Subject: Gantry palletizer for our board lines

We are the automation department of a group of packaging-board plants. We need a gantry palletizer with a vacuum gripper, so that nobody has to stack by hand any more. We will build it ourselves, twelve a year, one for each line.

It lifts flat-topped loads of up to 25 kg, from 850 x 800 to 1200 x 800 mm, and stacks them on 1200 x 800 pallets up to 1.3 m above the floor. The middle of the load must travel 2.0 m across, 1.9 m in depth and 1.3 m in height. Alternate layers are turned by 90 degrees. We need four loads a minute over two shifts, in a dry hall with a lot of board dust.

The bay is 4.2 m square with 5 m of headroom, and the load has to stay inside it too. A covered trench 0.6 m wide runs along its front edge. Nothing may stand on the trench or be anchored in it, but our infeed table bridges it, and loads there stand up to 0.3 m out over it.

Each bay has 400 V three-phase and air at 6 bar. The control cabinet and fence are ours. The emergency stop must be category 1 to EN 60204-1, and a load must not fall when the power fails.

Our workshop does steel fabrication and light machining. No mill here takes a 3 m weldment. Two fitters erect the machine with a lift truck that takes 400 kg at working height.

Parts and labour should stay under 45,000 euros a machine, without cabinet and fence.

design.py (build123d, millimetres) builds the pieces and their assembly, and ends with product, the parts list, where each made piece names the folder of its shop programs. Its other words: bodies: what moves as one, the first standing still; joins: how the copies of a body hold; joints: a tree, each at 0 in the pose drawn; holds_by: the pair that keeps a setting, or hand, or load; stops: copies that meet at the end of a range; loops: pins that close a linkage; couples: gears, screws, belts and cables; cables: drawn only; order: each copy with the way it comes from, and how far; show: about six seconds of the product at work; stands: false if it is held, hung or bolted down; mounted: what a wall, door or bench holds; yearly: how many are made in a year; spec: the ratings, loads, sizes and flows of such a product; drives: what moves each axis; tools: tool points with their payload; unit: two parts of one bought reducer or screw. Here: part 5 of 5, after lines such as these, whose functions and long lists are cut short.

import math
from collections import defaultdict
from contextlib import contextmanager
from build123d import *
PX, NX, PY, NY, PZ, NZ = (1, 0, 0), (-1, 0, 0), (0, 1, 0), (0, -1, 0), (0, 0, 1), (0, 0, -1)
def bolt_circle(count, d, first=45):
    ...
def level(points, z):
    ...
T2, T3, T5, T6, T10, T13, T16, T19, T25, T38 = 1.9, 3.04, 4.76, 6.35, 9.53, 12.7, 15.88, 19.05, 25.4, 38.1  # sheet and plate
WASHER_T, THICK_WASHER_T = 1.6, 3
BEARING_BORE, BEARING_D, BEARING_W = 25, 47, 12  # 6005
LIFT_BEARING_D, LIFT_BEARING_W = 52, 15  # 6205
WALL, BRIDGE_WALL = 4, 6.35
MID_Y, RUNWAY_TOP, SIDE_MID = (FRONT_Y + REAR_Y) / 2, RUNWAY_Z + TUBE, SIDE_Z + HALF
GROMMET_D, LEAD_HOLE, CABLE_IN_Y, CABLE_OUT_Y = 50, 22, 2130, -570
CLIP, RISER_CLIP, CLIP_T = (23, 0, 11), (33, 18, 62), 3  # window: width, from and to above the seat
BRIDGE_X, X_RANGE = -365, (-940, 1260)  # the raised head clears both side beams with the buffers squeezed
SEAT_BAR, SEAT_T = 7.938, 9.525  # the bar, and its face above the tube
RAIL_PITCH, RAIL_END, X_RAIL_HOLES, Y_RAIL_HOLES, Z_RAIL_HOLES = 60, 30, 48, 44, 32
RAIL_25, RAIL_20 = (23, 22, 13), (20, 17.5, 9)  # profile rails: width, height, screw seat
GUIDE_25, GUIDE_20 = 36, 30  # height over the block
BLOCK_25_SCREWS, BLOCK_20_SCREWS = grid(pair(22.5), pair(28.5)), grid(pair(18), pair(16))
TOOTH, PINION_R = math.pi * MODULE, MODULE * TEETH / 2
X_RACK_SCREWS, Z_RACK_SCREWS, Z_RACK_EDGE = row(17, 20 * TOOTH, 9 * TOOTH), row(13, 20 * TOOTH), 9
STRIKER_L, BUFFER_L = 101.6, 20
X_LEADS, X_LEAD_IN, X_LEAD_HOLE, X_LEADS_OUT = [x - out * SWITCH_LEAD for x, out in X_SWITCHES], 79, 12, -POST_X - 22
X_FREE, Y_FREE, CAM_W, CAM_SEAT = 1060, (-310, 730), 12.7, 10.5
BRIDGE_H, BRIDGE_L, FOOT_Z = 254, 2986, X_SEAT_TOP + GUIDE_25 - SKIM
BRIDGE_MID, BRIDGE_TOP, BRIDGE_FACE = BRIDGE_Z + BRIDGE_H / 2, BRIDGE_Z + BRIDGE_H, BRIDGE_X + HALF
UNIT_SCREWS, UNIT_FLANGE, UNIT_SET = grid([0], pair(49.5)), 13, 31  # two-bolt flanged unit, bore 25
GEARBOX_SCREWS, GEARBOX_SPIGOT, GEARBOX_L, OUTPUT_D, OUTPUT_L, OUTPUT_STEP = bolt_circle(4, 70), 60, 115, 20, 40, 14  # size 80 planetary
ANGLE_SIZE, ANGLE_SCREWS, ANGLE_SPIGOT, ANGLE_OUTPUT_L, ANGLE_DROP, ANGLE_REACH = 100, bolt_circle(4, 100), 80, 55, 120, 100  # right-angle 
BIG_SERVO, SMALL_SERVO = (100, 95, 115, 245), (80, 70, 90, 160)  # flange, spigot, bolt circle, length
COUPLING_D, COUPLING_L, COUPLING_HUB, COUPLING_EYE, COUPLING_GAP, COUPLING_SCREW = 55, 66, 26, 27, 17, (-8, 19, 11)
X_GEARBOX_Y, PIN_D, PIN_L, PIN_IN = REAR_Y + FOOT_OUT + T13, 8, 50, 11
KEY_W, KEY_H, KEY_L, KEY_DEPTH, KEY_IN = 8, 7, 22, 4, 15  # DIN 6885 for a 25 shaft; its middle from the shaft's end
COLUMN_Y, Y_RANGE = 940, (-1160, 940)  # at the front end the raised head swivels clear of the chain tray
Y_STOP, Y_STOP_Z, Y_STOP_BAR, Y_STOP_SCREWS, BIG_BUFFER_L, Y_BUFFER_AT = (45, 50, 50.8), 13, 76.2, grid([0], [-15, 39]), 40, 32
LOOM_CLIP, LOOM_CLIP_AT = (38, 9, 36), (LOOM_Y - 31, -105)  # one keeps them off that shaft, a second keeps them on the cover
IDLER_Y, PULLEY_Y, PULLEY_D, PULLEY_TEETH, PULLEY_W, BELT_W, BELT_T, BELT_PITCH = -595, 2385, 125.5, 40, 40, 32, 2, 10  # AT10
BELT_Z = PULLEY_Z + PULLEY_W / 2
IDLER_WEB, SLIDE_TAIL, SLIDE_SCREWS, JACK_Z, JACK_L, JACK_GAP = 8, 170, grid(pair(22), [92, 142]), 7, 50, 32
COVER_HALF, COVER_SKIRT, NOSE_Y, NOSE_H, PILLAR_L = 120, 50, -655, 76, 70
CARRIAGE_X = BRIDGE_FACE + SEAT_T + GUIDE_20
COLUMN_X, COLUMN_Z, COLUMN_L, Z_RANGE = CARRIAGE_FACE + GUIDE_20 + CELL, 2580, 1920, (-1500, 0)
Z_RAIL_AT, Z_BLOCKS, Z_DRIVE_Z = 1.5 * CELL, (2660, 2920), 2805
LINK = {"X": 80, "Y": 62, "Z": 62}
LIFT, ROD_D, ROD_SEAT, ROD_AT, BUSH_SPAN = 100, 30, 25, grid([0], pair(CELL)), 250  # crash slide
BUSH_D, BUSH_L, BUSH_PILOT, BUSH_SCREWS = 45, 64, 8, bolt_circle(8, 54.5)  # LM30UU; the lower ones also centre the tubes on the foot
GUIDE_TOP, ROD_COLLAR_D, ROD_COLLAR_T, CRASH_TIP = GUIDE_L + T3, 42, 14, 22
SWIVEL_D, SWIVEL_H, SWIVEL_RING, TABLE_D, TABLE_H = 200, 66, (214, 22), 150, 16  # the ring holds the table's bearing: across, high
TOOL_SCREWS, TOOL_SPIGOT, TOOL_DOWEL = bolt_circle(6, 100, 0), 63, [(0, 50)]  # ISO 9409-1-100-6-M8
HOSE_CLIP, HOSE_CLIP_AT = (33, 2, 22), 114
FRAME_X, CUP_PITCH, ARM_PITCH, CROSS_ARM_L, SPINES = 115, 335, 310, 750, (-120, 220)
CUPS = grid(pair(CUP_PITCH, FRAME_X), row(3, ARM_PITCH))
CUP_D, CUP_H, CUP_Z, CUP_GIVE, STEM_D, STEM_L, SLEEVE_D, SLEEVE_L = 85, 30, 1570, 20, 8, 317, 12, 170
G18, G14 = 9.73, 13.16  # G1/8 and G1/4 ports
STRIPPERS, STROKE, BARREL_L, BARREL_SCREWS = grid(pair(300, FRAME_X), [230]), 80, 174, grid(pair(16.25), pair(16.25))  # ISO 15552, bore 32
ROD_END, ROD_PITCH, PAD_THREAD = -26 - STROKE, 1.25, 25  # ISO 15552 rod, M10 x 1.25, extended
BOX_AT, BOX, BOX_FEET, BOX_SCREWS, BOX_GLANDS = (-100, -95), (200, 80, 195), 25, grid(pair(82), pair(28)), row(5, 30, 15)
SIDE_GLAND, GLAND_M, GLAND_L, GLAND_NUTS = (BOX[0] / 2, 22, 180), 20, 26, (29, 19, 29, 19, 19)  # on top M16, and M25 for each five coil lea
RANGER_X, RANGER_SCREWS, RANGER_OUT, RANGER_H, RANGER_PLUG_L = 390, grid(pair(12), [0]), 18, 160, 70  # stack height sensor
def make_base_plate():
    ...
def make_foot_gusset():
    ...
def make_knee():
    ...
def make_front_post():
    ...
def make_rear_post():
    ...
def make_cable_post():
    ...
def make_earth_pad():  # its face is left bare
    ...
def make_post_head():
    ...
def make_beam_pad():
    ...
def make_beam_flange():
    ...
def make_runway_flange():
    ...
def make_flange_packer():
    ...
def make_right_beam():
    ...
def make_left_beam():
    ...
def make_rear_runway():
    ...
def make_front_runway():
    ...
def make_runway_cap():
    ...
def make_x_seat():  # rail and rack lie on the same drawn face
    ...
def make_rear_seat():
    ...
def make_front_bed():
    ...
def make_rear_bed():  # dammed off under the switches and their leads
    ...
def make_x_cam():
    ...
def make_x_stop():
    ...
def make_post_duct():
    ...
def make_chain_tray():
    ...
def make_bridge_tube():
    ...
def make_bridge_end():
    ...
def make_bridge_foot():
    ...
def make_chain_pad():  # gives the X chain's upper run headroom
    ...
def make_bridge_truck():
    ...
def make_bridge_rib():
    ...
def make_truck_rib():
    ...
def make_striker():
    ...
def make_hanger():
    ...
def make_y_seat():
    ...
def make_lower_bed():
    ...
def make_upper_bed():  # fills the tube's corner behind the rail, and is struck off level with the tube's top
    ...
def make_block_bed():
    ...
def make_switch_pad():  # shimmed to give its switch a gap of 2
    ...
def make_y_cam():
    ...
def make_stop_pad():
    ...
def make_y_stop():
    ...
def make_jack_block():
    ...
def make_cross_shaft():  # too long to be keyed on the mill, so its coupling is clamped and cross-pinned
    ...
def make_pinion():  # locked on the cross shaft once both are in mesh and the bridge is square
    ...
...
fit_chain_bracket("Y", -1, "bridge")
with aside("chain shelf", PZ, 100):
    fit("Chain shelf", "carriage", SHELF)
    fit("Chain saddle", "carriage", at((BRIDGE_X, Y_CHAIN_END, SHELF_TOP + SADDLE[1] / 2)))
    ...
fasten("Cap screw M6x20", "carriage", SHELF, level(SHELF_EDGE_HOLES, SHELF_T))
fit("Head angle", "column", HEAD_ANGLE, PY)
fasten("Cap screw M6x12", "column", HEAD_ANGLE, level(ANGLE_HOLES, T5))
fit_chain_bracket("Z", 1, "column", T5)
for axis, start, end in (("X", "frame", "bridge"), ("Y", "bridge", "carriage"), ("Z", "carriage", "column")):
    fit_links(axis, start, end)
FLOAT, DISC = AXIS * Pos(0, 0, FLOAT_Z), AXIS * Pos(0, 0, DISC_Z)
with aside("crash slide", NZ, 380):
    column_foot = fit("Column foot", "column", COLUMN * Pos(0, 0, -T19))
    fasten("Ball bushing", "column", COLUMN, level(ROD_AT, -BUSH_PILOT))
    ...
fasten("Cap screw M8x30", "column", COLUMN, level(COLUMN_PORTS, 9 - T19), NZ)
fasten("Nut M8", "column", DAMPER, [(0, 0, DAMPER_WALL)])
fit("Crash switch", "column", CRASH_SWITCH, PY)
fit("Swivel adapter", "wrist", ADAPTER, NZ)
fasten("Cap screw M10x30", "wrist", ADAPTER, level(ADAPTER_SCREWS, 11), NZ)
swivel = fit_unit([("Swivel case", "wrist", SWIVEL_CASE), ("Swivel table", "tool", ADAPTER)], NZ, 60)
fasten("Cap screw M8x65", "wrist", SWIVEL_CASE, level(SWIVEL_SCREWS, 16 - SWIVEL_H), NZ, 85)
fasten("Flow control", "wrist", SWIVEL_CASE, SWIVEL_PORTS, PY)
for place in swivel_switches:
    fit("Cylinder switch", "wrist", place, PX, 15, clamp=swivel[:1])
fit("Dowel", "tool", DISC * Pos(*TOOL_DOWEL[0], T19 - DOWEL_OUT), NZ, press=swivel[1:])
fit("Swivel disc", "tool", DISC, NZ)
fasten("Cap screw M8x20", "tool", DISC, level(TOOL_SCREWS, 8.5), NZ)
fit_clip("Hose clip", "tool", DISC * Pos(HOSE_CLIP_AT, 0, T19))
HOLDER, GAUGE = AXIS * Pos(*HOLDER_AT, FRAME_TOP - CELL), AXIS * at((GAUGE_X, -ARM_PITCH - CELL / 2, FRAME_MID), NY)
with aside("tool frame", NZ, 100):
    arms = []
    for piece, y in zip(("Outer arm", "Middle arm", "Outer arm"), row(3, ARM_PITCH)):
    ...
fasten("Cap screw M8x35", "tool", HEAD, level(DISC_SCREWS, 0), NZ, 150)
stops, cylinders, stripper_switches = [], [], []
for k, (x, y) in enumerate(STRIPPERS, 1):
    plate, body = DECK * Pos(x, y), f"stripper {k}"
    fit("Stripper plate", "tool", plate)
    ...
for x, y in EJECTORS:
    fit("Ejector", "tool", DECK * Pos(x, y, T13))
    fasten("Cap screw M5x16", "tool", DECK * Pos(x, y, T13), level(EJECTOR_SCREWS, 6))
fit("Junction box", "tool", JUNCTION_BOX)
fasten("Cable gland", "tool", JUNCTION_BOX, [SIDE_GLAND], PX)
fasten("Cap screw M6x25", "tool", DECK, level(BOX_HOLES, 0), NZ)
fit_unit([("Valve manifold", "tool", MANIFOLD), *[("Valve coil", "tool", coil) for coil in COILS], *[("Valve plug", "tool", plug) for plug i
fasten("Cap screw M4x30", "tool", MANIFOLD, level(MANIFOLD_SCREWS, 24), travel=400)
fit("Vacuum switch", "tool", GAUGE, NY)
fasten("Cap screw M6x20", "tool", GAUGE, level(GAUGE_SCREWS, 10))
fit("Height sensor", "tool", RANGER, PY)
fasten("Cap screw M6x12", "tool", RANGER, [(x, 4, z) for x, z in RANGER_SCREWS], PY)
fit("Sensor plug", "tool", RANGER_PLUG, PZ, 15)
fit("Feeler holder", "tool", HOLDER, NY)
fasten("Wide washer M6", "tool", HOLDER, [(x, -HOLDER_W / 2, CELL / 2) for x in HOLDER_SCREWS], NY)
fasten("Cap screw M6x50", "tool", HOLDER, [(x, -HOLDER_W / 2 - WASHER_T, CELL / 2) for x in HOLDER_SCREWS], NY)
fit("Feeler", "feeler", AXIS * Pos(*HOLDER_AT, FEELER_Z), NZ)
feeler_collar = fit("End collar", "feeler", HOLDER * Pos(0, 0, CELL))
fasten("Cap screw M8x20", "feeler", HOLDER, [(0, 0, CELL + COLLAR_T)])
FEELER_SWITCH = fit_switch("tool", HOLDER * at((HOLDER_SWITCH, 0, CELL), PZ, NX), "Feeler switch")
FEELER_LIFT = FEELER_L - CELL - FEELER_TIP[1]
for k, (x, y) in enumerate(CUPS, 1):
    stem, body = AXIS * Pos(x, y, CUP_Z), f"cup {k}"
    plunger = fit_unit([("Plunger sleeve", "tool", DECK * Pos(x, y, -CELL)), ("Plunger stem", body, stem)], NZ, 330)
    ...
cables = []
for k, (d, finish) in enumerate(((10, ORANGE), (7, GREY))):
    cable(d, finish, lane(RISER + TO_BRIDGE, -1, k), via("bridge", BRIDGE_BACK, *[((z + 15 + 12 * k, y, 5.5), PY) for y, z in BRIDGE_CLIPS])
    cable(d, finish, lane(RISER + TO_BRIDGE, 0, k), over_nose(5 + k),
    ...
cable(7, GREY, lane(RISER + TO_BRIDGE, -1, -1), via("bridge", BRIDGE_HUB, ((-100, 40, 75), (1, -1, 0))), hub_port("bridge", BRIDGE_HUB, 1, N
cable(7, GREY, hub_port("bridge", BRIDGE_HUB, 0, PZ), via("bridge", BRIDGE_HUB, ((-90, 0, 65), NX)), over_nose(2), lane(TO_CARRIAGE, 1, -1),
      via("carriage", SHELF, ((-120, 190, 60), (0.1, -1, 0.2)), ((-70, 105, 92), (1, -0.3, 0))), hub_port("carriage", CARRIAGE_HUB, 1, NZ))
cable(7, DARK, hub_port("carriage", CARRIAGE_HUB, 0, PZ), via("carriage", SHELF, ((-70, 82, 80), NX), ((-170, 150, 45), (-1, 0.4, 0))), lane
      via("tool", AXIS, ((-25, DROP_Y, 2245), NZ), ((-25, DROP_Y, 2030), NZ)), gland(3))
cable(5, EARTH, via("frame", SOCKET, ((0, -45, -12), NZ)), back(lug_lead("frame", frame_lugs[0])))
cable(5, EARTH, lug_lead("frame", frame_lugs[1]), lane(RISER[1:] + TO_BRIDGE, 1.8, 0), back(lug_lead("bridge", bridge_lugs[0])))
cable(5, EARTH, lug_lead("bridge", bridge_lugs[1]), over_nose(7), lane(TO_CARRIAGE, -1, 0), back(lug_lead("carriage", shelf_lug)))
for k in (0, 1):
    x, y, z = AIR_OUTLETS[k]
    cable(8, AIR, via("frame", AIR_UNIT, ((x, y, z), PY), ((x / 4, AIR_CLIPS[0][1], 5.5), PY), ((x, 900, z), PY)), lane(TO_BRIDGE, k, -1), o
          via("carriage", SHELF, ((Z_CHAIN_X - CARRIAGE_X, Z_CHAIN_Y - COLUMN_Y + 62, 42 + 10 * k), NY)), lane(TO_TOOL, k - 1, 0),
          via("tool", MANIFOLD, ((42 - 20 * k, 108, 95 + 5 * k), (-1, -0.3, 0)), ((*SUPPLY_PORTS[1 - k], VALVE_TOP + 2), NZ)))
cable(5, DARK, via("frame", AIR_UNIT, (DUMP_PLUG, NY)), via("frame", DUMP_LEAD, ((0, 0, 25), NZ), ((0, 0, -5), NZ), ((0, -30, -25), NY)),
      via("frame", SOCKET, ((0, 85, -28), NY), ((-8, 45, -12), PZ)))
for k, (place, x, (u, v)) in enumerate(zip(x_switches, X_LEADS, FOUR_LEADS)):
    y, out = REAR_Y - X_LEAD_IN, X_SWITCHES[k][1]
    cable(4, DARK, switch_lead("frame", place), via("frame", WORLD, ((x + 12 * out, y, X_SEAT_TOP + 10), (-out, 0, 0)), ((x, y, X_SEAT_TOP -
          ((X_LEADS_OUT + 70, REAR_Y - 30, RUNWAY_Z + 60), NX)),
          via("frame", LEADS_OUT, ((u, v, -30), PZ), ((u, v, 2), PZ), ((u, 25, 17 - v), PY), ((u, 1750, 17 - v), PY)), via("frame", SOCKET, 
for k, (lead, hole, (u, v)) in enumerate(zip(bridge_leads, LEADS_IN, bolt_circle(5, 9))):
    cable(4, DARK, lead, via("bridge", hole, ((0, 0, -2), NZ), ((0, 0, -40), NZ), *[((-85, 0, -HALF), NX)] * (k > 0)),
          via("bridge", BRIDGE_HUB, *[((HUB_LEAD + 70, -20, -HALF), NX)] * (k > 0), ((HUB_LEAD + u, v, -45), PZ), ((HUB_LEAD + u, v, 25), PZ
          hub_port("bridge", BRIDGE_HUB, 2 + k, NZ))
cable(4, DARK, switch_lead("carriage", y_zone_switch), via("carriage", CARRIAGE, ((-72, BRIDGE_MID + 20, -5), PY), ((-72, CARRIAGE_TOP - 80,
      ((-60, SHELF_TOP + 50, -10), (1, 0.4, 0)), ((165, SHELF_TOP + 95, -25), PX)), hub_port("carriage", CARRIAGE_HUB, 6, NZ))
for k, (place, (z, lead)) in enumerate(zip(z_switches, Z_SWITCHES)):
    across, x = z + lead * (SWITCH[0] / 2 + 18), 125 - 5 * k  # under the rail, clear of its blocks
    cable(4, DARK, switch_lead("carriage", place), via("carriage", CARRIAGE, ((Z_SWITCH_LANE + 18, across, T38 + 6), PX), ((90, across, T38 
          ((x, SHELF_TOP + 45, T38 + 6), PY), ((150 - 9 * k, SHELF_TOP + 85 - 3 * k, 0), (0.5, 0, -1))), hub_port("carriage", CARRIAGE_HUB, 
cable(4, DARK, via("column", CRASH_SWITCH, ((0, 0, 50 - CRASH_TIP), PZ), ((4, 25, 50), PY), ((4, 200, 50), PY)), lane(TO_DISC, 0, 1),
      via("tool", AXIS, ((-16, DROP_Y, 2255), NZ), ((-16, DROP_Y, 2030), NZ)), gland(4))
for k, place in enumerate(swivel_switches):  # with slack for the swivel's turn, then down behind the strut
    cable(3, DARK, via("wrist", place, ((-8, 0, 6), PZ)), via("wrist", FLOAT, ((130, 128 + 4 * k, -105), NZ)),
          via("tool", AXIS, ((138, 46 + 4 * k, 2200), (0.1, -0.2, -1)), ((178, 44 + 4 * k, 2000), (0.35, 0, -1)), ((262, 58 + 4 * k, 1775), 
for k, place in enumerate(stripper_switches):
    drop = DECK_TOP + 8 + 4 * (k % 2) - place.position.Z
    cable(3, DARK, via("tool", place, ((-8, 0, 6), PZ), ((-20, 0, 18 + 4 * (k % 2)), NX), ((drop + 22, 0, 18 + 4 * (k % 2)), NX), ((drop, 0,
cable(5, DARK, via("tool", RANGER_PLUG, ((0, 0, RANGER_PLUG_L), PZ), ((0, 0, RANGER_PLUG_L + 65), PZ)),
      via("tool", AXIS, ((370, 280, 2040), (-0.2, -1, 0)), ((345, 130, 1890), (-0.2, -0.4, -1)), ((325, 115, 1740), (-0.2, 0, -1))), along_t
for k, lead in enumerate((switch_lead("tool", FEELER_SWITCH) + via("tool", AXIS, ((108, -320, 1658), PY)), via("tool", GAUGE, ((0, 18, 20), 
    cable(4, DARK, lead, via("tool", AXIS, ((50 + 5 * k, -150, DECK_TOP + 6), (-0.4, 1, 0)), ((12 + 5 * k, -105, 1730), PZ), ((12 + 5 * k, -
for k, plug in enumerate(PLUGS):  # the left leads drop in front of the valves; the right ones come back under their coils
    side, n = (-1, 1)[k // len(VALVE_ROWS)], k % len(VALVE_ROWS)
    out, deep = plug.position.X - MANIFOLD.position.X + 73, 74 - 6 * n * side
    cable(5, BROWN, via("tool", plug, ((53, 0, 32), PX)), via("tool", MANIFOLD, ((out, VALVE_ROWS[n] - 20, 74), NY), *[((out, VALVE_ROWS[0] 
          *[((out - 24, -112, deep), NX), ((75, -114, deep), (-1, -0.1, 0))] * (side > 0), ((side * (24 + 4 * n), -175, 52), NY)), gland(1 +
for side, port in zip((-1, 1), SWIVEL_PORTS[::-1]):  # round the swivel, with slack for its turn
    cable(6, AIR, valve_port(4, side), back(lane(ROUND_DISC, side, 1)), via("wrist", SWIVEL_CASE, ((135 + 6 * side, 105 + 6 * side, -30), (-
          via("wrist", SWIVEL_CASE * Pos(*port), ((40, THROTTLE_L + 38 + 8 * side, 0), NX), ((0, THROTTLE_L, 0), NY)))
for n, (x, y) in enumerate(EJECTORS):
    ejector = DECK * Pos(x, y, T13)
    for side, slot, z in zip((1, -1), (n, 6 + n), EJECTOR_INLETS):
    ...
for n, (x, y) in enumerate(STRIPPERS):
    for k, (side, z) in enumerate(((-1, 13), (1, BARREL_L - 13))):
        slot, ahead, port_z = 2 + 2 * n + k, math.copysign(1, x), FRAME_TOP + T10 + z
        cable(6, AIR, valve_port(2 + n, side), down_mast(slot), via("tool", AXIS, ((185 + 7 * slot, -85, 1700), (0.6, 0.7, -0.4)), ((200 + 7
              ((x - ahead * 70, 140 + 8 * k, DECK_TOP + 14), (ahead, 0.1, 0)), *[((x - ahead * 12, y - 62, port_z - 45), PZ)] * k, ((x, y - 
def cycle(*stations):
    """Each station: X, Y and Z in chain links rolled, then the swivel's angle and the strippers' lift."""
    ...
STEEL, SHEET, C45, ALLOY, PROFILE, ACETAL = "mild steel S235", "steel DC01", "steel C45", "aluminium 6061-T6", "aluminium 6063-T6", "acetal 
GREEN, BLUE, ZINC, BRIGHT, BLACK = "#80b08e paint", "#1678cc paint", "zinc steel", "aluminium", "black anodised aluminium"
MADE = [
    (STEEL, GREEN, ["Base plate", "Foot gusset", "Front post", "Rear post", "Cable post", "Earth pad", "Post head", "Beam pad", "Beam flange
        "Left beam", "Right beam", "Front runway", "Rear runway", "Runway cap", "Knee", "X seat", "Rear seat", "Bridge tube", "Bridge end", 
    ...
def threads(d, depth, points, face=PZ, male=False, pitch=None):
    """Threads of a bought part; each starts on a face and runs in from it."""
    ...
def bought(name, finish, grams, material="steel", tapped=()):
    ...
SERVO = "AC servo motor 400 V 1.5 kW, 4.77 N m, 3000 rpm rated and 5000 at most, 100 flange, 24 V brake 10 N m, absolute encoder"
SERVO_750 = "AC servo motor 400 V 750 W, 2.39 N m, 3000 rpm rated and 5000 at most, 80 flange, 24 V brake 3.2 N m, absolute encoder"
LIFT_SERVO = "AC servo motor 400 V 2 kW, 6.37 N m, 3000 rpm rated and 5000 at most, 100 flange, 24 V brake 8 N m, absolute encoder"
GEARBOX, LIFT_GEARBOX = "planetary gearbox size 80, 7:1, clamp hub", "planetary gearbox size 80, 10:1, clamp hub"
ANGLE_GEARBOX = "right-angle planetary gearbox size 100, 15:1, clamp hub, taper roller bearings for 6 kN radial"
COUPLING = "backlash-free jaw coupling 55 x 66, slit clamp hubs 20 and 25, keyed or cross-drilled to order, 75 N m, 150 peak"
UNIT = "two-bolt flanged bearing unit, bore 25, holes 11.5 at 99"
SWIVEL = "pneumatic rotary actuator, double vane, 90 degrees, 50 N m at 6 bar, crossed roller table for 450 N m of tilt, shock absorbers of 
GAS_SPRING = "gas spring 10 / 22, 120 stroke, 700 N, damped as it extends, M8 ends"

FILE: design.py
PLUNGER, CYLINDER = "spring plunger for suction cups M12 x 1, G1/8, 20 stroke", "pneumatic cylinder ISO 15552, 32 x 80, 6 bar"
VALVES = "valve island 24 V 2 W: two twin 3/2 valves (one normally open, one closed), two 5/2 double solenoid valves, one 5/3 with closed centre"
SERVO_THREADS = threads(23, 10, servo_sockets(BIG_SERVO), male=True, pitch=1)
GEARBOX_THREADS = threads(6, 15, level(GEARBOX_SCREWS, 0)) + threads(8, 18, level(bolt_circle(4, BIG_SERVO[2]), -GEARBOX_L), NZ)
COUPLING_THREADS = threads(6, 15, [(0.75, *COUPLING_SCREW[1:])], NX)
BOUGHT = {
    "X rail": bought("profile rail HGR25 x 2880", "steel", 9240),
    "Y rail": bought("profile rail HGR20 x 2640", "steel", 5830),
    "Z rail": bought("profile rail HGR20 x 1920", "steel", 4240),
    "Cover strip": bought("self-adhesive steel cover strip 13 x 0.3 x 2640", "stainless steel", 80, "stainless spring steel 301"),
    **{f"{name} bed": bought(f"steel-filled epoxy resin for bedding, {grams} g", "grey plastic", grams, "resin")
       for name, grams in (("Front", 560), ("Rear", 540), ("Lower", 300), ("Upper", 400), ("Block", 10))},
    "Flanged block": bought("linear ball guide block HGW25CC", "steel", 590, tapped=threads(8, 14, level(BLOCK_25_SCREWS, GUIDE_25))),
    "Narrow block": bought("linear ball guide block HGH20CA", "steel", 300, tapped=threads(5, 6, level(BLOCK_20_SCREWS, GUIDE_20))),
    "X rack": bought("hardened rack module 2, 24 x 24 x 2312, tapped to order", "blackened steel", 9440, tapped=threads(6, 13, [(x, 0, 0) for x in X_RACK_SCREWS], NZ)),
    "Z rack": bought("hardened rack module 2, 24 x 24 x 1634, drilled to order", "blackened steel", 6550),
    "Servo case": bought(SERVO, "#241a1e paint", 5400, tapped=SERVO_THREADS),
    "Servo rotor": bought(SERVO, "steel", 1600),
    "Lift servo case": bought(LIFT_SERVO, "#241a1e paint", 5800, tapped=SERVO_THREADS),
    "Lift servo rotor": bought(LIFT_SERVO, "steel", 1900),
    "Small servo case": bought(SERVO_750, "#241a1e paint", 2500, tapped=threads(23, 10, servo_sockets(SMALL_SERVO), male=True, pitch=1)),
    "Small servo rotor": bought(SERVO_750, "steel", 800),
    "Motor plug": bought("keyed M23 plug 630 V 28 A", "black plastic", 90, "zinc", threads(23, 8, [(0, 0, 0)], pitch=1)),
    "Gearbox case": bought(GEARBOX, "#241a1e paint", 1900, tapped=GEARBOX_THREADS),
    "Gearbox output": bought(GEARBOX, "steel", 650),
    "Gearbox input": bought(GEARBOX, "steel", 250),
    "Lift gearbox case": bought(LIFT_GEARBOX, "#241a1e paint", 1900, tapped=GEARBOX_THREADS),
    "Lift gearbox output": bought(LIFT_GEARBOX, "steel", 650),
    "Lift gearbox input": bought(LIFT_GEARBOX, "steel", 250),
    "Angle gearbox case": bought(ANGLE_GEARBOX, "#241a1e paint", 7500, tapped=threads(8, 20, level(ANGLE_SCREWS, 0))
                                 + threads(5, 18, [(x, ANGLE_REACH, z - ANGLE_DROP) for x, z in bolt_circle(4, SMALL_SERVO[2])], PY)),
    "Angle gearbox output": bought(ANGLE_GEARBOX, "steel", 1100),
    "Angle gearbox input": bought(ANGLE_GEARBOX, "steel", 400),
    "Coupling": bought(COUPLING, "brass", 130, ALLOY, COUPLING_THREADS),
    "Pinned coupling": bought(COUPLING, "brass", 130, ALLOY, COUPLING_THREADS),
    "Coupling hub": bought(COUPLING, "brass", 145, ALLOY, COUPLING_THREADS),
    "Coupling spider": bought(COUPLING, "#c9b26a plastic", 18, "TPU"),
    "Locking bush": bought("keyless locking bush 25 x 38, slit taper clamp with one nut, 300 N m", "blackened steel", 170),
    "Bearing unit housing": bought(UNIT, "dark grey paint", 440, "cast iron"),
    "Bearing unit insert": bought(UNIT, "steel", 190, tapped=threads(6, 4.5, [(-17, 0, UNIT_SET)], NX)),
    "Bearing inner ring": {"bought": "BEARING 6005"},
    "Bearing outer ring": {"bought": "BEARING 6005"},
    "Lift bearing inner ring": {"bought": "BEARING 6205"},
    "Lift bearing outer ring": {"bought": "BEARING 6205"},
    "Circlip": {**bought("circlip DIN 471 25 x 1.2", "blackened steel", 2, "spring steel"), "flexible": True},
    "Drive pulley": bought("toothed pulley AT10, 40 teeth, bore 38", BRIGHT, 920, ALLOY),
    "Belt": bought("endless toothed belt 32 AT10 x 6360, steel cords", "#5a4a40 plastic", 1200, "TPU"),
    "Belt clamp": bought("clamp plate for belt 32 AT10", BRIGHT, 120, ALLOY),
    "Small buffer": bought("polyurethane buffer 25 x 20 on a steel base, M6 stud", "black rubber", 20, tapped=threads(6, 10, [(0, 0, 0)], male=True)),
    "Large buffer": bought("polyurethane buffer 40 x 40 on a steel base, M8 stud", "black rubber", 70, tapped=threads(8, 20, [(0, 0, 0)], male=True)),
    "Chain link": bought("energy chain link 44 x 100, pitch 62, R100", "#221c1e plastic", 70, "PA6-GF30"),
    "X chain link": bought("energy chain link 44 x 100, pitch 80, R80", "#221c1e plastic", 85, "PA6-GF30"),
    "Chain fixed end": bought("energy chain bracket 44 x 100, with eyes and strain relief", "#221c1e plastic", 80, "PA6-GF30"),
    "Chain moving end": bought("energy chain bracket 44 x 100, with pins and strain relief", "#221c1e plastic", 80, "PA6-GF30"),
    "Ball bushing": bought("linear ball bushing LM30UU", "steel", 250),
    "Gas spring body": bought(GAS_SPRING, "black paint", 170, tapped=threads(8, 19, [(0, 0, 19)], male=True)),
    "Gas spring rod": bought(GAS_SPRING, "chrome", 100, tapped=threads(8, 10, [(0, 0, 0)], male=True)),
    "Swivel case": bought(SWIVEL, BRIGHT, 4800, ALLOY, threads(G14, 11, SWIVEL_PORTS, PY, pitch=1.337)),
    "Swivel table": bought(SWIVEL, "blackened steel", 3900, tapped=threads(8, 12, level(TOOL_SCREWS, -SWIVEL_H - TABLE_H), NZ)),
    "Flow control": bought("one-way flow control G1/4, tube 6, throttles the exhaust", "chrome", 35, "brass", threads(G14, 8, [(0, 0, 0)], male=True, pitch=1.337)),
    "Cylinder switch": bought("magnetic piston sensor 24 V with a clamp for the groove", "black plastic", 5, "PA6"),
    "Cable gland": bought("cable gland M20 x 1.5 with an insert for seven leads", "white plastic", 8, "PA6", threads(GLAND_M, 8, [(0, 0, 0)], male=True, pitch=1.5)),
    "Duct strap": bought("cover clip for a 38 x 89 duct", "#3a3c40 plastic", 35, "PA6"),
    "Arm cap": bought("profile end cap 45 x 45 with a barbed peg", "black plastic", 8, "PA6"),
    "Plunger sleeve": bought(PLUNGER, "stainless steel", 80, tapped=threads(SLEEVE_D, SLEEVE_L, [(0, 0, SLEEVE_L)], male=True, pitch=1)),
    "Plunger stem": bought(PLUNGER, "stainless steel", 100, tapped=threads(5, 8, [(0, 0, STEM_L)]) + threads(G18, 7.5, [(0, 0, 0)], NZ, pitch=0.907)),
    "Suction cup": bought("suction cup 85, polyurethane, 286 N at -60 kPa, G1/8 nipple", "#c4c4c0 plastic", 45, "TPU", threads(G18, 6, [(0, 0, 6)], male=True, pitch=0.907)),
    "Push-in fitting": bought("push-in fitting M5, tube 6", "#30343c plastic", 6, "brass", threads(5, 5, [(0, 0, 0)], male=True)),
    "Cylinder barrel": bought(CYLINDER, BRIGHT, 520, ALLOY, threads(6, 16, level(BARREL_SCREWS, 0), NZ)),
    "Cylinder rod": bought(CYLINDER, "chrome", 180, tapped=threads(10, 22, [(0, 0, ROD_END)], male=True, pitch=ROD_PITCH)),
    "Junction box": bought("junction box 200 x 195 x 80, IP65, with 24 V fieldbus node", "#c3c7c9 plastic", 1100, "PC",
                           threads(6, 15, level(BOX_SCREWS, 0), NZ) + threads(GLAND_M, 11, [SIDE_GLAND], PX, pitch=1.5)),
    "Valve manifold": bought(VALVES, "#9a917c paint", 2200, ALLOY),
    "Valve coil": bought(VALVES, "#4a4636 plastic", 70, "PA6"),
    "Valve plug": bought(VALVES, "#8a6a3c plastic", 20, "PA6"),
    "Ejector": bought("vacuum ejector with filter, check valve and blow-off port, 6 bar, -85 kPa", "#5d7590 plastic", 160, ACETAL),
    "Vacuum switch": bought("two-channel vacuum sensor 24 V", "black plastic", 60, "PA6"),
    "Height sensor": bought("ultrasonic distance sensor 24 V, 18 across, on its bracket", "stainless steel", 160, tapped=threads(12, 10, [(0, RANGER_OUT, RANGER_H)], male=True, pitch=1)),
    "Sensor plug": bought("keyed M12 plug", "#e0a030 plastic", 20, "TPU", threads(12, 8, [(0, 0, 0)], pitch=1)),
    "Proximity switch": bought("inductive proximity sensor 40 x 26 x 12, top face, 24 V, 4 mm", "black plastic", 30, "PBT-GF30"),
    "Feeler switch": bought("inductive proximity sensor 40 x 26 x 12, end face, 24 V, 4 mm", "black plastic", 30, "PBT-GF30"),
    "Crash switch": bought("inductive proximity sensor M12 x 1, 24 V, 4 mm", "chrome", 30, "brass", threads(12, CRASH_TIP, [(0, 0, 0)], male=True, pitch=1)),
    "IO hub": bought("safety fieldbus input hub 24 V, seven M12 sockets, IP67", "black plastic", 170, "PA6"),
    "Base connector": bought("modular heavy-duty connector 24 B, 500 V 16 A", "grey paint", 400, "aluminium A380"),
    "Air unit": bought("filter regulator G1/2 with 24 V solenoid dump valve", "grey paint", 1050, "aluminium A380"),
    "Grommet": bought("cable grommet 50", "black rubber", 10, "rubber"),
    "Small grommet": bought("cable grommet 22", "black rubber", 3, "rubber"),
    "Runway grommet": bought("cable grommet 22, for a 4 wall", "black rubber", 3, "rubber"),
    "Seat grommet": bought("cable grommet 12", "black rubber", 2, "rubber"),
    "Lead grommet": bought("cable grommet 12, for a 6 wall", "black rubber", 2, "rubber"),
    "Duct grommet": bought("cable grommet 12, for sheet", "black rubber", 1, "rubber"),
    "Cable clip": bought("cushioned cable clip for two lines", ZINC, 8),
    "Bundle clip": bought("cushioned cable clip 33 x 44 on a foot", BRIGHT, 35, ALLOY),
    "Loom clip": bought("cushioned cable clip 38 x 27 on a foot", BRIGHT, 20, ALLOY),
    "Hose clip": bought("cable clip 33 x 20", "black plastic", 6, "PA6"),
    "Earth lug": bought("serrated ring terminal M6 for 6 mm2, protective earth", "brass", 3, "copper"),
    "Key": bought("parallel key DIN 6885 A 8 x 7 x 22", "steel", 9),
    "Pillar": bought("hexagon spacer M6 x 70, male and female", ZINC, 75, tapped=threads(6, 10, [(0, 0, 0)], male=True) + threads(6, 16, [(0, 0, PILLAR_L)])),
    "Slot nut": bought("T-slot nut M6, slot 10", ZINC, 15, tapped=threads(6, 9.2, [(0, 0, -0.8)])),
    "Dowel": {"bought": "ISO2338 8x20"},
    "Cross pin": {"bought": "ISO2338 8x50"},
    "Wide washer M6": bought("washer ISO 7093 M6", ZINC, 3),
    "Thick washer M6": bought("washer DIN 7349 M6", ZINC, 5),
    "Washer M8": {"bought": "ISO7089 M8"},
    "Thin nut M12": {"bought": "ISO4035 M12x1"},
    "Set screw M6x6": {"bought": "ISO4026 M6x6"},
    "Jack screw M8x50": bought("socket cap screw M8 x 50, threaded to the head", "blackened steel", 21, tapped=threads(8, JACK_L, [(0, 0, 0)], male=True)),
    "Button screw M6x12": {"bought": "ISO7380 M6x12"},
    "Button screw M6x16": {"bought": "ISO7380 M6x16", "finish": GREEN},
    **{f"Nut M{m}": {"bought": f"ISO4032 M{m}"} for m in (4, 6, 8)},
    **{name: {"bought": name.replace("Cap screw", "ISO4762"), "finish": "blackened steel"} for name in places if name.startswith("Cap screw")},
}


def copies(name, piece):
    return [place * piece for place in places[name]]


if __name__ == "__main__":
    assembly = Compound(children=[
        *copies("Base plate", make_base_plate()),  # Base plate

        *copies("Foot gusset", make_foot_gusset()),  # Foot gusset
        *copies("Front post", make_front_post()),  # Front post
        *copies("Rear post", make_rear_post()),  # Rear post
        *copies("Cable post", make_cable_post()),  # Cable post
        *copies("Earth pad", make_earth_pad()),  # Earth pad
        *copies("Post head", make_post_head()),  # Post head
        *copies("Beam pad", make_beam_pad()),  # Beam pad
        *copies("Beam flange", make_beam_flange()),  # Beam flange
        *copies("Runway flange", make_runway_flange()),  # Runway flange
        *copies("Left beam", make_left_beam()),  # Left beam
        *copies("Right beam", make_right_beam()),  # Right beam
        *copies("Front runway", make_front_runway()),  # Front runway
        *copies("Rear runway", make_rear_runway()),  # Rear runway
        *copies("Runway cap", make_runway_cap()),  # Runway cap
        *copies("Knee", make_knee()),  # Knee
        *copies("X seat", make_x_seat()),  # X seat
        *copies("Rear seat", make_rear_seat()),  # Rear seat
        *copies("Bridge tube", make_bridge_tube()),  # Bridge tube
        *copies("Bridge end", make_bridge_end()),  # Bridge end
        *copies("Bridge foot", make_bridge_foot()),  # Bridge foot
        *copies("Bridge truck", make_bridge_truck()),  # Bridge truck
        *copies("Bridge rib", make_bridge_rib()),  # Bridge rib
        *copies("Truck rib", make_truck_rib()),  # Truck rib
        *copies("Striker", make_striker()),  # Striker
        *copies("Chain pad", make_chain_pad()),  # Chain pad
        *copies("Hanger", make_hanger()),  # Hanger
        *copies("Y seat", make_y_seat()),  # Y seat
        *copies("Switch pad", make_switch_pad()),  # Switch pad
        *copies("Stop pad", make_stop_pad()),  # Stop pad
        *copies("Jack block", make_jack_block()),  # Jack block
        *copies("X stop", make_x_stop()),  # X stop
        *copies("Y stop", make_y_stop()),  # Y stop
        *copies("Z stop", make_z_stop()),  # Z stop
        *copies("X cam", make_x_cam()),  # X cam
        *copies("Y cam", make_y_cam()),  # Y cam
        *copies("X drive plate", make_x_drive_plate()),  # X drive plate
        *copies("Idler slide", make_idler_slide()),  # Idler slide
        *copies("Bearing cap", make_bearing_cap()),  # Bearing cap
        *copies("Switch flag", make_switch_flag()),  # Switch flag
        *copies("Z dog", make_z_dog()),  # Z dog
        *copies("End collar", make_end_collar()),  # End collar
        *copies("Rod collar", make_rod_collar()),  # Rod collar
        *copies("Flange packer", make_flange_packer()),  # Flange packer
        *copies("Pinion cap", make_pinion_cap()),  # Pinion cap
        *copies("Guide ring", make_guide_ring()),  # Guide ring
        *copies("Damper angle", make_damper_angle()),  # Damper angle
        *copies("Rail slot bar", make_rail_slot_bar()),  # Rail slot bar
        *copies("Rack slot bar", make_rack_slot_bar()),  # Rack slot bar
        *copies("Cross shaft", make_cross_shaft()),  # Cross shaft
        *copies("Pinion", make_pinion()),  # Pinion
        *copies("Pinion shaft", make_pinion_shaft()),  # Pinion shaft
        *copies("Idler axle", make_idler_axle()),  # Idler axle
        *copies("Idler spacer", make_idler_spacer()),  # Idler spacer
        *copies("Bearing spacer", make_bearing_spacer()),  # Bearing spacer
        *copies("Guide rod", make_guide_rod()),  # Guide rod
        *copies("Post duct", make_post_duct()),  # Post duct
        *copies("Belt cover", make_belt_cover()),  # Belt cover
        *copies("Cover nose", make_cover_nose()),  # Cover nose
        *copies("Pinion guard", make_pinion_guard()),  # Pinion guard
        *copies("Pinion shield", make_pinion_shield()),  # Pinion shield
        *copies("Chain tray", make_chain_tray()),  # Chain tray
        *copies("Idler", make_idler()),  # Idler
        *copies("Y drive plate", make_y_drive_plate()),  # Y drive plate
        *copies("Guide tube", make_guide_tube()),  # Guide tube
        *copies("Carriage plate", make_carriage_plate()),  # Carriage plate
        *copies("Belt arm", make_belt_arm()),  # Belt arm
        *copies("Z drive plate", make_z_drive_plate()),  # Z drive plate
        *copies("Chain shelf", make_chain_shelf()),  # Chain shelf
        *copies("Column cap", make_column_cap()),  # Column cap
        *copies("Column foot", make_column_foot()),  # Column foot
        *copies("Float plate", make_float_plate()),  # Float plate
        *copies("Swivel adapter", make_swivel_adapter()),  # Swivel adapter
        *copies("Swivel disc", make_swivel_disc()),  # Swivel disc
        *copies("Mast head", make_mast_head()),  # Mast head
        *copies("Mast gusset", make_mast_gusset()),  # Mast gusset
        *copies("Deck", make_deck()),  # Deck
        *copies("Valve plate", make_valve_plate()),  # Valve plate
        *copies("Stripper plate", make_stripper_plate()),  # Stripper plate
        *copies("Pad sleeve", make_pad_sleeve()),  # Pad sleeve
        *copies("Feeler", make_feeler()),  # Feeler
        *copies("Pinion housing", make_pinion_housing()),  # Pinion housing
        *copies("Shelf angle", make_shelf_angle()),  # Shelf angle
        *copies("Head angle", make_head_angle()),  # Head angle
        *copies("Column", make_column()),  # Column
        *copies("Column duct", make_column_duct()),  # Column duct
        *copies("Chain saddle", make_chain_saddle()),  # Chain saddle
        *copies("Mast", make_mast()),  # Mast
        *copies("Spine", make_spine()),  # Spine
        *copies("Strut", make_strut()),  # Strut
        *copies("Strut stub", make_strut_stub()),  # Strut stub
        *copies("Outer arm", make_outer_arm()),  # Outer arm
        *copies("Middle arm", make_middle_arm()),  # Middle arm
        *copies("Front hood", make_front_hood()),  # Front hood
        *copies("Rear hood", make_rear_hood()),  # Rear hood
        *copies("Stripper pad", make_stripper_pad()),  # Stripper pad
        *copies("Feeler holder", make_feeler_holder()),  # Feeler holder
        *copies("Lower cheek", make_strut_cheek()),  # Lower cheek
        *copies("Upper cheek", make_strut_cheek()),  # Upper cheek
        *copies("X rail", make_rail(RAIL_25, X_RAIL_HOLES, 6)),  # X rail
        *copies("Y rail", make_y_rail()),  # Y rail
        *copies("Cover strip", make_cover_strip()),  # Cover strip
        *copies("Front bed", make_front_bed()),  # Front bed
        *copies("Rear bed", make_rear_bed()),  # Rear bed
        *copies("Lower bed", make_lower_bed()),  # Lower bed
        *copies("Upper bed", make_upper_bed()),  # Upper bed
        *copies("Block bed", make_block_bed()),  # Block bed
        *copies("Z rail", make_rail(RAIL_20, Z_RAIL_HOLES, 5)),  # Z rail
        *copies("Servo case", make_servo_case(BIG_SERVO, 8)),  # Servo case
        *copies("Servo rotor", make_servo_rotor(BIG_SERVO)),  # Servo rotor
        *copies("Lift servo case", make_servo_case(BIG_SERVO, 8)),  # Lift servo case
        *copies("Lift servo rotor", make_servo_rotor(BIG_SERVO)),  # Lift servo rotor
        *copies("Small servo case", make_servo_case(SMALL_SERVO, 5)),  # Small servo case
        *copies("Small servo rotor", make_servo_rotor(SMALL_SERVO)),  # Small servo rotor
        *copies("Gearbox output", make_gearbox_output()),  # Gearbox output
        *copies("Gearbox input", make_gearbox_input(GEARBOX_L - 34)),  # Gearbox input
        *copies("Lift gearbox case", make_gearbox_case()),  # Lift gearbox case
        *copies("Lift gearbox output", make_gearbox_output()),  # Lift gearbox output
        *copies("Lift gearbox input", make_gearbox_input(GEARBOX_L - 34)),  # Lift gearbox input
        *copies("Angle gearbox output", make_angle_gearbox_output()),  # Angle gearbox output
        *copies("Angle gearbox input", make_gearbox_input(ANGLE_REACH + 7)),  # Angle gearbox input
        *copies("Bearing unit housing", make_unit_housing()),  # Bearing unit housing
        *copies("Bearing unit insert", make_unit_insert()),  # Bearing unit insert
        *copies("Bearing inner ring", sleeve(32, BEARING_BORE, BEARING_W)),  # Bearing inner ring
        *copies("Bearing outer ring", sleeve(BEARING_D, 32.4, BEARING_W)),  # Bearing outer ring
        *copies("Lift bearing inner ring", sleeve(33.6, BEARING_BORE, LIFT_BEARING_W)),  # Lift bearing inner ring
        *copies("Lift bearing outer ring", sleeve(LIFT_BEARING_D, 34, LIFT_BEARING_W)),  # Lift bearing outer ring
        *copies("Circlip", make_circlip()),  # Circlip
        *copies("Small buffer", make_buffer(25, BUFFER_L, 6, 10)),  # Small buffer
        *copies("Large buffer", make_buffer(40, BIG_BUFFER_L, 8, 20)),  # Large buffer
        *copies("Chain fixed end", make_chain_bracket(-1)),  # Chain fixed end
        *copies("Chain moving end", make_chain_bracket(1)),  # Chain moving end
        *copies("Gearbox case", make_gearbox_case()),  # Gearbox case
        *copies("Angle gearbox case", make_angle_gearbox_case()),  # Angle gearbox case
        *copies("Flanged block", make_flanged_block()),  # Flanged block
        *copies("Narrow block", make_narrow_block()),  # Narrow block
        *copies("X rack", make_x_rack()),  # X rack
        *copies("Z rack", make_z_rack()),  # Z rack
        *copies("Coupling", make_coupling_hub(BEARING_BORE, KEY_W, 3.3)),  # Coupling
        *copies("Pinned coupling", make_coupling_hub(BEARING_BORE)),  # Pinned coupling
        *copies("Coupling hub", make_coupling_hub(OUTPUT_D, 6, 2.8)),  # Coupling hub
        *copies("Coupling spider", make_coupling_spider()),  # Coupling spider
        *copies("Locking bush", make_locking_bush()),  # Locking bush
        *copies("Motor plug", make_motor_plug()),  # Motor plug
        *copies("Drive pulley", make_drive_pulley()),  # Drive pulley
        *copies("Belt", make_belt()),  # Belt
        *copies("Belt clamp", make_belt_clamp()),  # Belt clamp
        *copies("Chain link", make_chain_link(LINK["Y"])),  # Chain link
        *copies("Key", make_key()),  # Key
        *copies("Earth lug", make_earth_lug()),  # Earth lug
        *copies("Swivel case", make_swivel_case()),  # Swivel case
        *copies("Swivel table", make_swivel_table()),  # Swivel table
        *copies("Flow control", make_flow_control()),  # Flow control
        *copies("Cylinder switch", make_cylinder_switch()),  # Cylinder switch
        *copies("Gas spring body", make_gas_spring_body()),  # Gas spring body
        *copies("Gas spring rod", make_gas_spring_rod()),  # Gas spring rod
        *copies("Cable gland", make_cable_gland()),  # Cable gland
        *copies("Duct strap", make_duct_strap()),  # Duct strap
        *copies("Arm cap", make_arm_cap()),  # Arm cap
        *copies("Plunger sleeve", make_plunger_sleeve()),  # Plunger sleeve
        *copies("Plunger stem", make_plunger_stem()),  # Plunger stem
        *copies("Suction cup", make_suction_cup()),  # Suction cup
        *copies("Push-in fitting", make_push_in_fitting()),  # Push-in fitting
        *copies("Cylinder barrel", make_cylinder_barrel()),  # Cylinder barrel
        *copies("Cylinder rod", make_cylinder_rod()),  # Cylinder rod
        *copies("Junction box", make_junction_box()),  # Junction box
        *copies("Valve manifold", make_valve_manifold()),  # Valve manifold
        *copies("Valve coil", make_valve_coil()),  # Valve coil
        *copies("Valve plug", make_valve_plug()),  # Valve plug
        *copies("Ejector", make_ejector()),  # Ejector
        *copies("Vacuum switch", make_vacuum_switch()),  # Vacuum switch
        *copies("Height sensor", make_height_sensor()),  # Height sensor
        *copies("Sensor plug", make_sensor_plug()),  # Sensor plug
        *copies("Proximity switch", make_proximity_switch()),  # Proximity switch
        *copies("Crash switch", make_crash_switch()),  # Crash switch
        *copies("IO hub", make_io_hub()),  # IO hub
        *copies("Base connector", make_base_connector()),  # Base connector
        *copies("Air unit", make_air_unit()),  # Air unit
        *copies("Grommet", make_grommet(GROMMET_D, WALL)),  # Grommet
        *copies("Pillar", make_pillar()),  # Pillar
        *copies("Slot nut", make_slot_nut()),  # Slot nut
        *copies("Dowel", make_dowel(20)),  # Dowel
        *copies("Cross pin", make_dowel(PIN_L)),  # Cross pin
        *copies("Wide washer M6", sleeve(18, 6.4, WASHER_T)),  # Wide washer M6
        *copies("Thick washer M6", sleeve(17, 6.4, THICK_WASHER_T)),  # Thick washer M6
        *copies("Washer M8", sleeve(16, 8.4, WASHER_T)),  # Washer M8
        *copies("Ball bushing", sleeve(BUSH_D, ROD_D + 0.02, BUSH_L)),  # Ball bushing
        *copies("Feeler switch", make_proximity_switch()),  # Feeler switch
        *copies("Runway grommet", make_grommet(LEAD_HOLE, WALL)),  # Runway grommet
        *copies("Seat grommet", make_grommet(X_LEAD_HOLE, SEAT_BAR)),  # Seat grommet
        *copies("Lead grommet", make_grommet(X_LEAD_HOLE, BRIDGE_WALL)),  # Lead grommet
        *copies("Duct grommet", make_grommet(X_LEAD_HOLE, T2)),  # Duct grommet
        *copies("Cable clip", make_cable_clip(*CLIP)),  # Cable clip
        *copies("Bundle clip", make_cable_clip(*RISER_CLIP)),  # Bundle clip
        *copies("Loom clip", make_cable_clip(*LOOM_CLIP)),  # Loom clip
        *copies("Hose clip", make_cable_clip(*HOSE_CLIP)),  # Hose clip
        *copies("X chain link", make_chain_link(LINK["X"])),  # X chain link
        *copies("Small grommet", make_grommet(LEAD_HOLE, BRIDGE_WALL)),  # Small grommet
        *copies("Nut M4", make_nut(4, 7, 3.2)),  # Nut M4
        *copies("Nut M6", make_nut(6, 10, 5.2)),  # Nut M6
        *copies("Nut M8", make_nut(8, 13, 6.8)),  # Nut M8
        *copies("Thin nut M12", make_nut(12, 18, 6)),  # Thin nut M12
        *copies("Set screw M6x6", make_set_screw()),  # Set screw M6x6
        *copies("Jack screw M8x50", make_cap_screw(8, JACK_L)),  # Jack screw M8x50
        *copies("Button screw M6x12", make_button_screw(12)),  # Button screw M6x12
        *copies("Button screw M6x16", make_button_screw(16)),  # Button screw M6x16
        *copies("Cap screw M4x10", make_cap_screw(4, 10)),  # Cap screw M4x10
        *copies("Cap screw M4x12", make_cap_screw(4, 12)),  # Cap screw M4x12
        *copies("Cap screw M4x16", make_cap_screw(4, 16)),  # Cap screw M4x16
        *copies("Cap screw M4x25", make_cap_screw(4, 25)),  # Cap screw M4x25
        *copies("Cap screw M4x30", make_cap_screw(4, 30)),  # Cap screw M4x30
        *copies("Cap screw M5x12", make_cap_screw(5, 12)),  # Cap screw M5x12
        *copies("Cap screw M5x16", make_cap_screw(5, 16)),  # Cap screw M5x16
        *copies("Cap screw M5x20", make_cap_screw(5, 20)),  # Cap screw M5x20
        *copies("Cap screw M5x25", make_cap_screw(5, 25)),  # Cap screw M5x25
        *copies("Cap screw M6x10", make_cap_screw(6, 10)),  # Cap screw M6x10
        *copies("Cap screw M6x12", make_cap_screw(6, 12)),  # Cap screw M6x12
        *copies("Cap screw M6x16", make_cap_screw(6, 16)),  # Cap screw M6x16
        *copies("Cap screw M6x20", make_cap_screw(6, 20)),  # Cap screw M6x20
        *copies("Cap screw M6x25", make_cap_screw(6, 25)),  # Cap screw M6x25
        *copies("Cap screw M6x30", make_cap_screw(6, 30)),  # Cap screw M6x30
        *copies("Cap screw M6x50", make_cap_screw(6, 50)),  # Cap screw M6x50
        *copies("Cap screw M8x20", make_cap_screw(8, 20)),  # Cap screw M8x20
        *copies("Cap screw M8x25", make_cap_screw(8, 25)),  # Cap screw M8x25
        *copies("Cap screw M8x30", make_cap_screw(8, 30)),  # Cap screw M8x30
        *copies("Cap screw M8x35", make_cap_screw(8, 35)),  # Cap screw M8x35
        *copies("Cap screw M8x40", make_cap_screw(8, 40)),  # Cap screw M8x40
        *copies("Cap screw M8x50", make_cap_screw(8, 50)),  # Cap screw M8x50
        *copies("Cap screw M8x65", make_cap_screw(8, 65)),  # Cap screw M8x65
        *copies("Cap screw M10x25", make_cap_screw(10, 25)),  # Cap screw M10x25
        *copies("Cap screw M10x30", make_cap_screw(10, 30)),  # Cap screw M10x30
        *copies("Cap screw M10x40", make_cap_screw(10, 40)),  # Cap screw M10x40
        *copies("Cap screw M16x35", make_cap_screw(16, 35)),  # Cap screw M16x35
        *copies("Cap screw M16x40", make_cap_screw(16, 40)),  # Cap screw M16x40
    ])

RACK_RATIO, BELT_RATIO, LIFT_RATIO = 7, 15, 10
RACK_FORCE, LIFT_FORCE = (torque * ratio * 0.97 / (PINION_R / 1000) for torque, ratio in ((4.77, RACK_RATIO), (6.37, LIFT_RATIO)))

BELT_FORCE = 2.39 * BELT_RATIO * 0.94 / (PULLEY_TEETH * BELT_PITCH / 2000 / math.pi)
KEEP_OUT = [{"X": [X_FREE, X_RANGE[1]], "Y": sorted(ys)} for ys in zip(Y_FREE, Y_RANGE)]
product = {
    "name": "Gantry palletizer with vacuum gripper",
    "yearly": 12,
    "pieces": {**{name: {"folder": name.lower().replace(" ", "_"), "material": material, "finish": finish} for material, finish, names in MADE for name in names},
               "Lower cheek": {"folder": "strut_cheek", "material": ALLOY, "finish": BLACK},
               "Upper cheek": {"folder": "strut_cheek", "material": ALLOY, "finish": BRIGHT}, **BOUGHT},
    "stands": False,
    "mounted": [f"Base plate-{k + 1}" for k in range(len(places["Base plate"]))],  # each is bolted to the floor by three M16 anchors, which belong to the site
    "bodies": bodies,
    "joins": joins,
    # The controller plans round the KEEP_OUT corners, and the zone switches stop the drives in them; it turns a load only away from the posts
    "joints": [
        {"name": "X", "type": "slide", "on": "frame", "moves": "bridge", "at": [BRIDGE_X, MID_Y, FOOT_Z], "axis": PX, "range": X_RANGE},
        {"name": "Y", "type": "slide", "on": "bridge", "moves": "carriage", "at": [CARRIAGE_X, COLUMN_Y, BRIDGE_MID], "axis": PY, "range": Y_RANGE},
        {"name": "Z", "type": "slide", "on": "carriage", "moves": "column", "at": [COLUMN_X, COLUMN_Y, Z_DRIVE_Z], "axis": PZ, "range": Z_RANGE},
        {"name": "crash lift", "type": "slide", "on": "column", "moves": "wrist", "at": COLUMN.position, "axis": PZ, "range": [0, LIFT], "holds_by": "load"},
        {"name": "swivel", "type": "hinge", "on": "wrist", "moves": "tool", "at": DISC.position, "axis": PZ, "range": [0, 90]},
        {"name": "feeler", "type": "slide", "on": "tool", "moves": "feeler", "at": HOLDER.position, "axis": PZ, "range": [0, FEELER_LIFT], "holds_by": "load"},
        {"name": "Y pulley", "type": "hinge", "on": "bridge", "moves": "Y pulley", "at": [BRIDGE_X, PULLEY_Y, BELT_Z], "axis": PZ},
        {"name": "idler", "type": "hinge", "on": "bridge", "moves": "idler", "at": [BRIDGE_X, IDLER_Y, BELT_Z], "axis": PZ},
        *joints],
    "loops": loops,
    "stops": [{"joint": "crash lift", "at": 0, "between": [collars[0], rings[0]]}, {"joint": "crash lift", "at": LIFT, "between": [float_plate, column_foot]},
              {"joint": "feeler", "at": 0, "between": [feeler_collar, "Feeler holder-1"]}, {"joint": "feeler", "at": FEELER_LIFT, "between": ["Feeler-1", "Feeler holder-1"]}, *stops],
    "couples": [
        {"follows": "X pinion", "drive": "X", "ratio": -math.degrees(1 / PINION_R), "between": ["Pinion-2", "X rack-2"]},  # the front pinion drives too
        {"follows": "X rotor", "drive": "X pinion", "ratio": RACK_RATIO, "between": x_gears, "unit": True},
        {"follows": "Y pulley", "drive": "Y", "ratio": 360 / (PULLEY_TEETH * BELT_PITCH), "between": ["Drive pulley-1", "Belt clamp-1"], "belt": "Belt-1"},
        {"follows": "idler", "drive": "Y pulley", "between": ["Idler-1", "Drive pulley-1"], "belt": "Belt-1"},
        {"follows": "Y rotor", "drive": "Y pulley", "ratio": BELT_RATIO, "between": [y_hub, y_out], "unit": True},
        {"follows": "Z pinion", "drive": "Z", "ratio": -math.degrees(1 / PINION_R), "between": [z_shaft, "Z rack-1"]},
        {"follows": "Z rotor", "drive": "Z pinion", "ratio": LIFT_RATIO, "between": z_gears, "unit": True}],
    "drives": [
        {"joint": "X", "by": x_servo, "rated": int(RACK_FORCE), "peak": int(3 * RACK_FORCE), "speed": 1400, "brake": True},
        {"joint": "Y", "by": y_servo, "rated": int(BELT_FORCE), "peak": int(3 * BELT_FORCE), "speed": 1300, "brake": True},
        {"joint": "Z", "by": z_servo, "rated": int(LIFT_FORCE), "peak": int(1.6 * LIFT_FORCE), "speed": 1400, "brake": True},  # the current limit spares gearbox and rack
        {"joint": "swivel", "by": swivel, "rated": 50, "peak": 50, "speed": 90},
        *[{"joint": f"stripper {k}", "by": parts, "rated": 410, "peak": 480, "speed": 300} for k, parts in enumerate(cylinders, 1)]],
    "tools": [{"on": "Middle arm-1", "at": [COLUMN_X + FRAME_X, COLUMN_Y, CUP_Z - CUP_H], "payload_kg": 25}],
    "cables": cables,
    "order": order,
    "show": cycle((-4, -8, -3, 0, STROKE), (-4, -8, -6, 0, STROKE), (-4, -8, -6, 0, STROKE), (-4, -8, -3, 0, STROKE), (4, 4, -3, 90, STROKE),
                  (4, 4, -10, 90, STROKE), (4, 4, -9, 90, 0), (0, 0, 0, 0, 0)),
    "spec": {"grams": 1132000, "volts": 400, "keep_out": KEEP_OUT,
             # One of the six cups' passages, at 0.6 bar below the atmosphere
             "flows": [{"of": "air", "bar": 0.6, "in": point(AXIS, (*CUPS[0], CUP_Z - 5)), "out": point(AXIS, (*CUPS[0], CUP_Z + STEM_L + FITTING_L - 2)), "bore": 3}]},
}
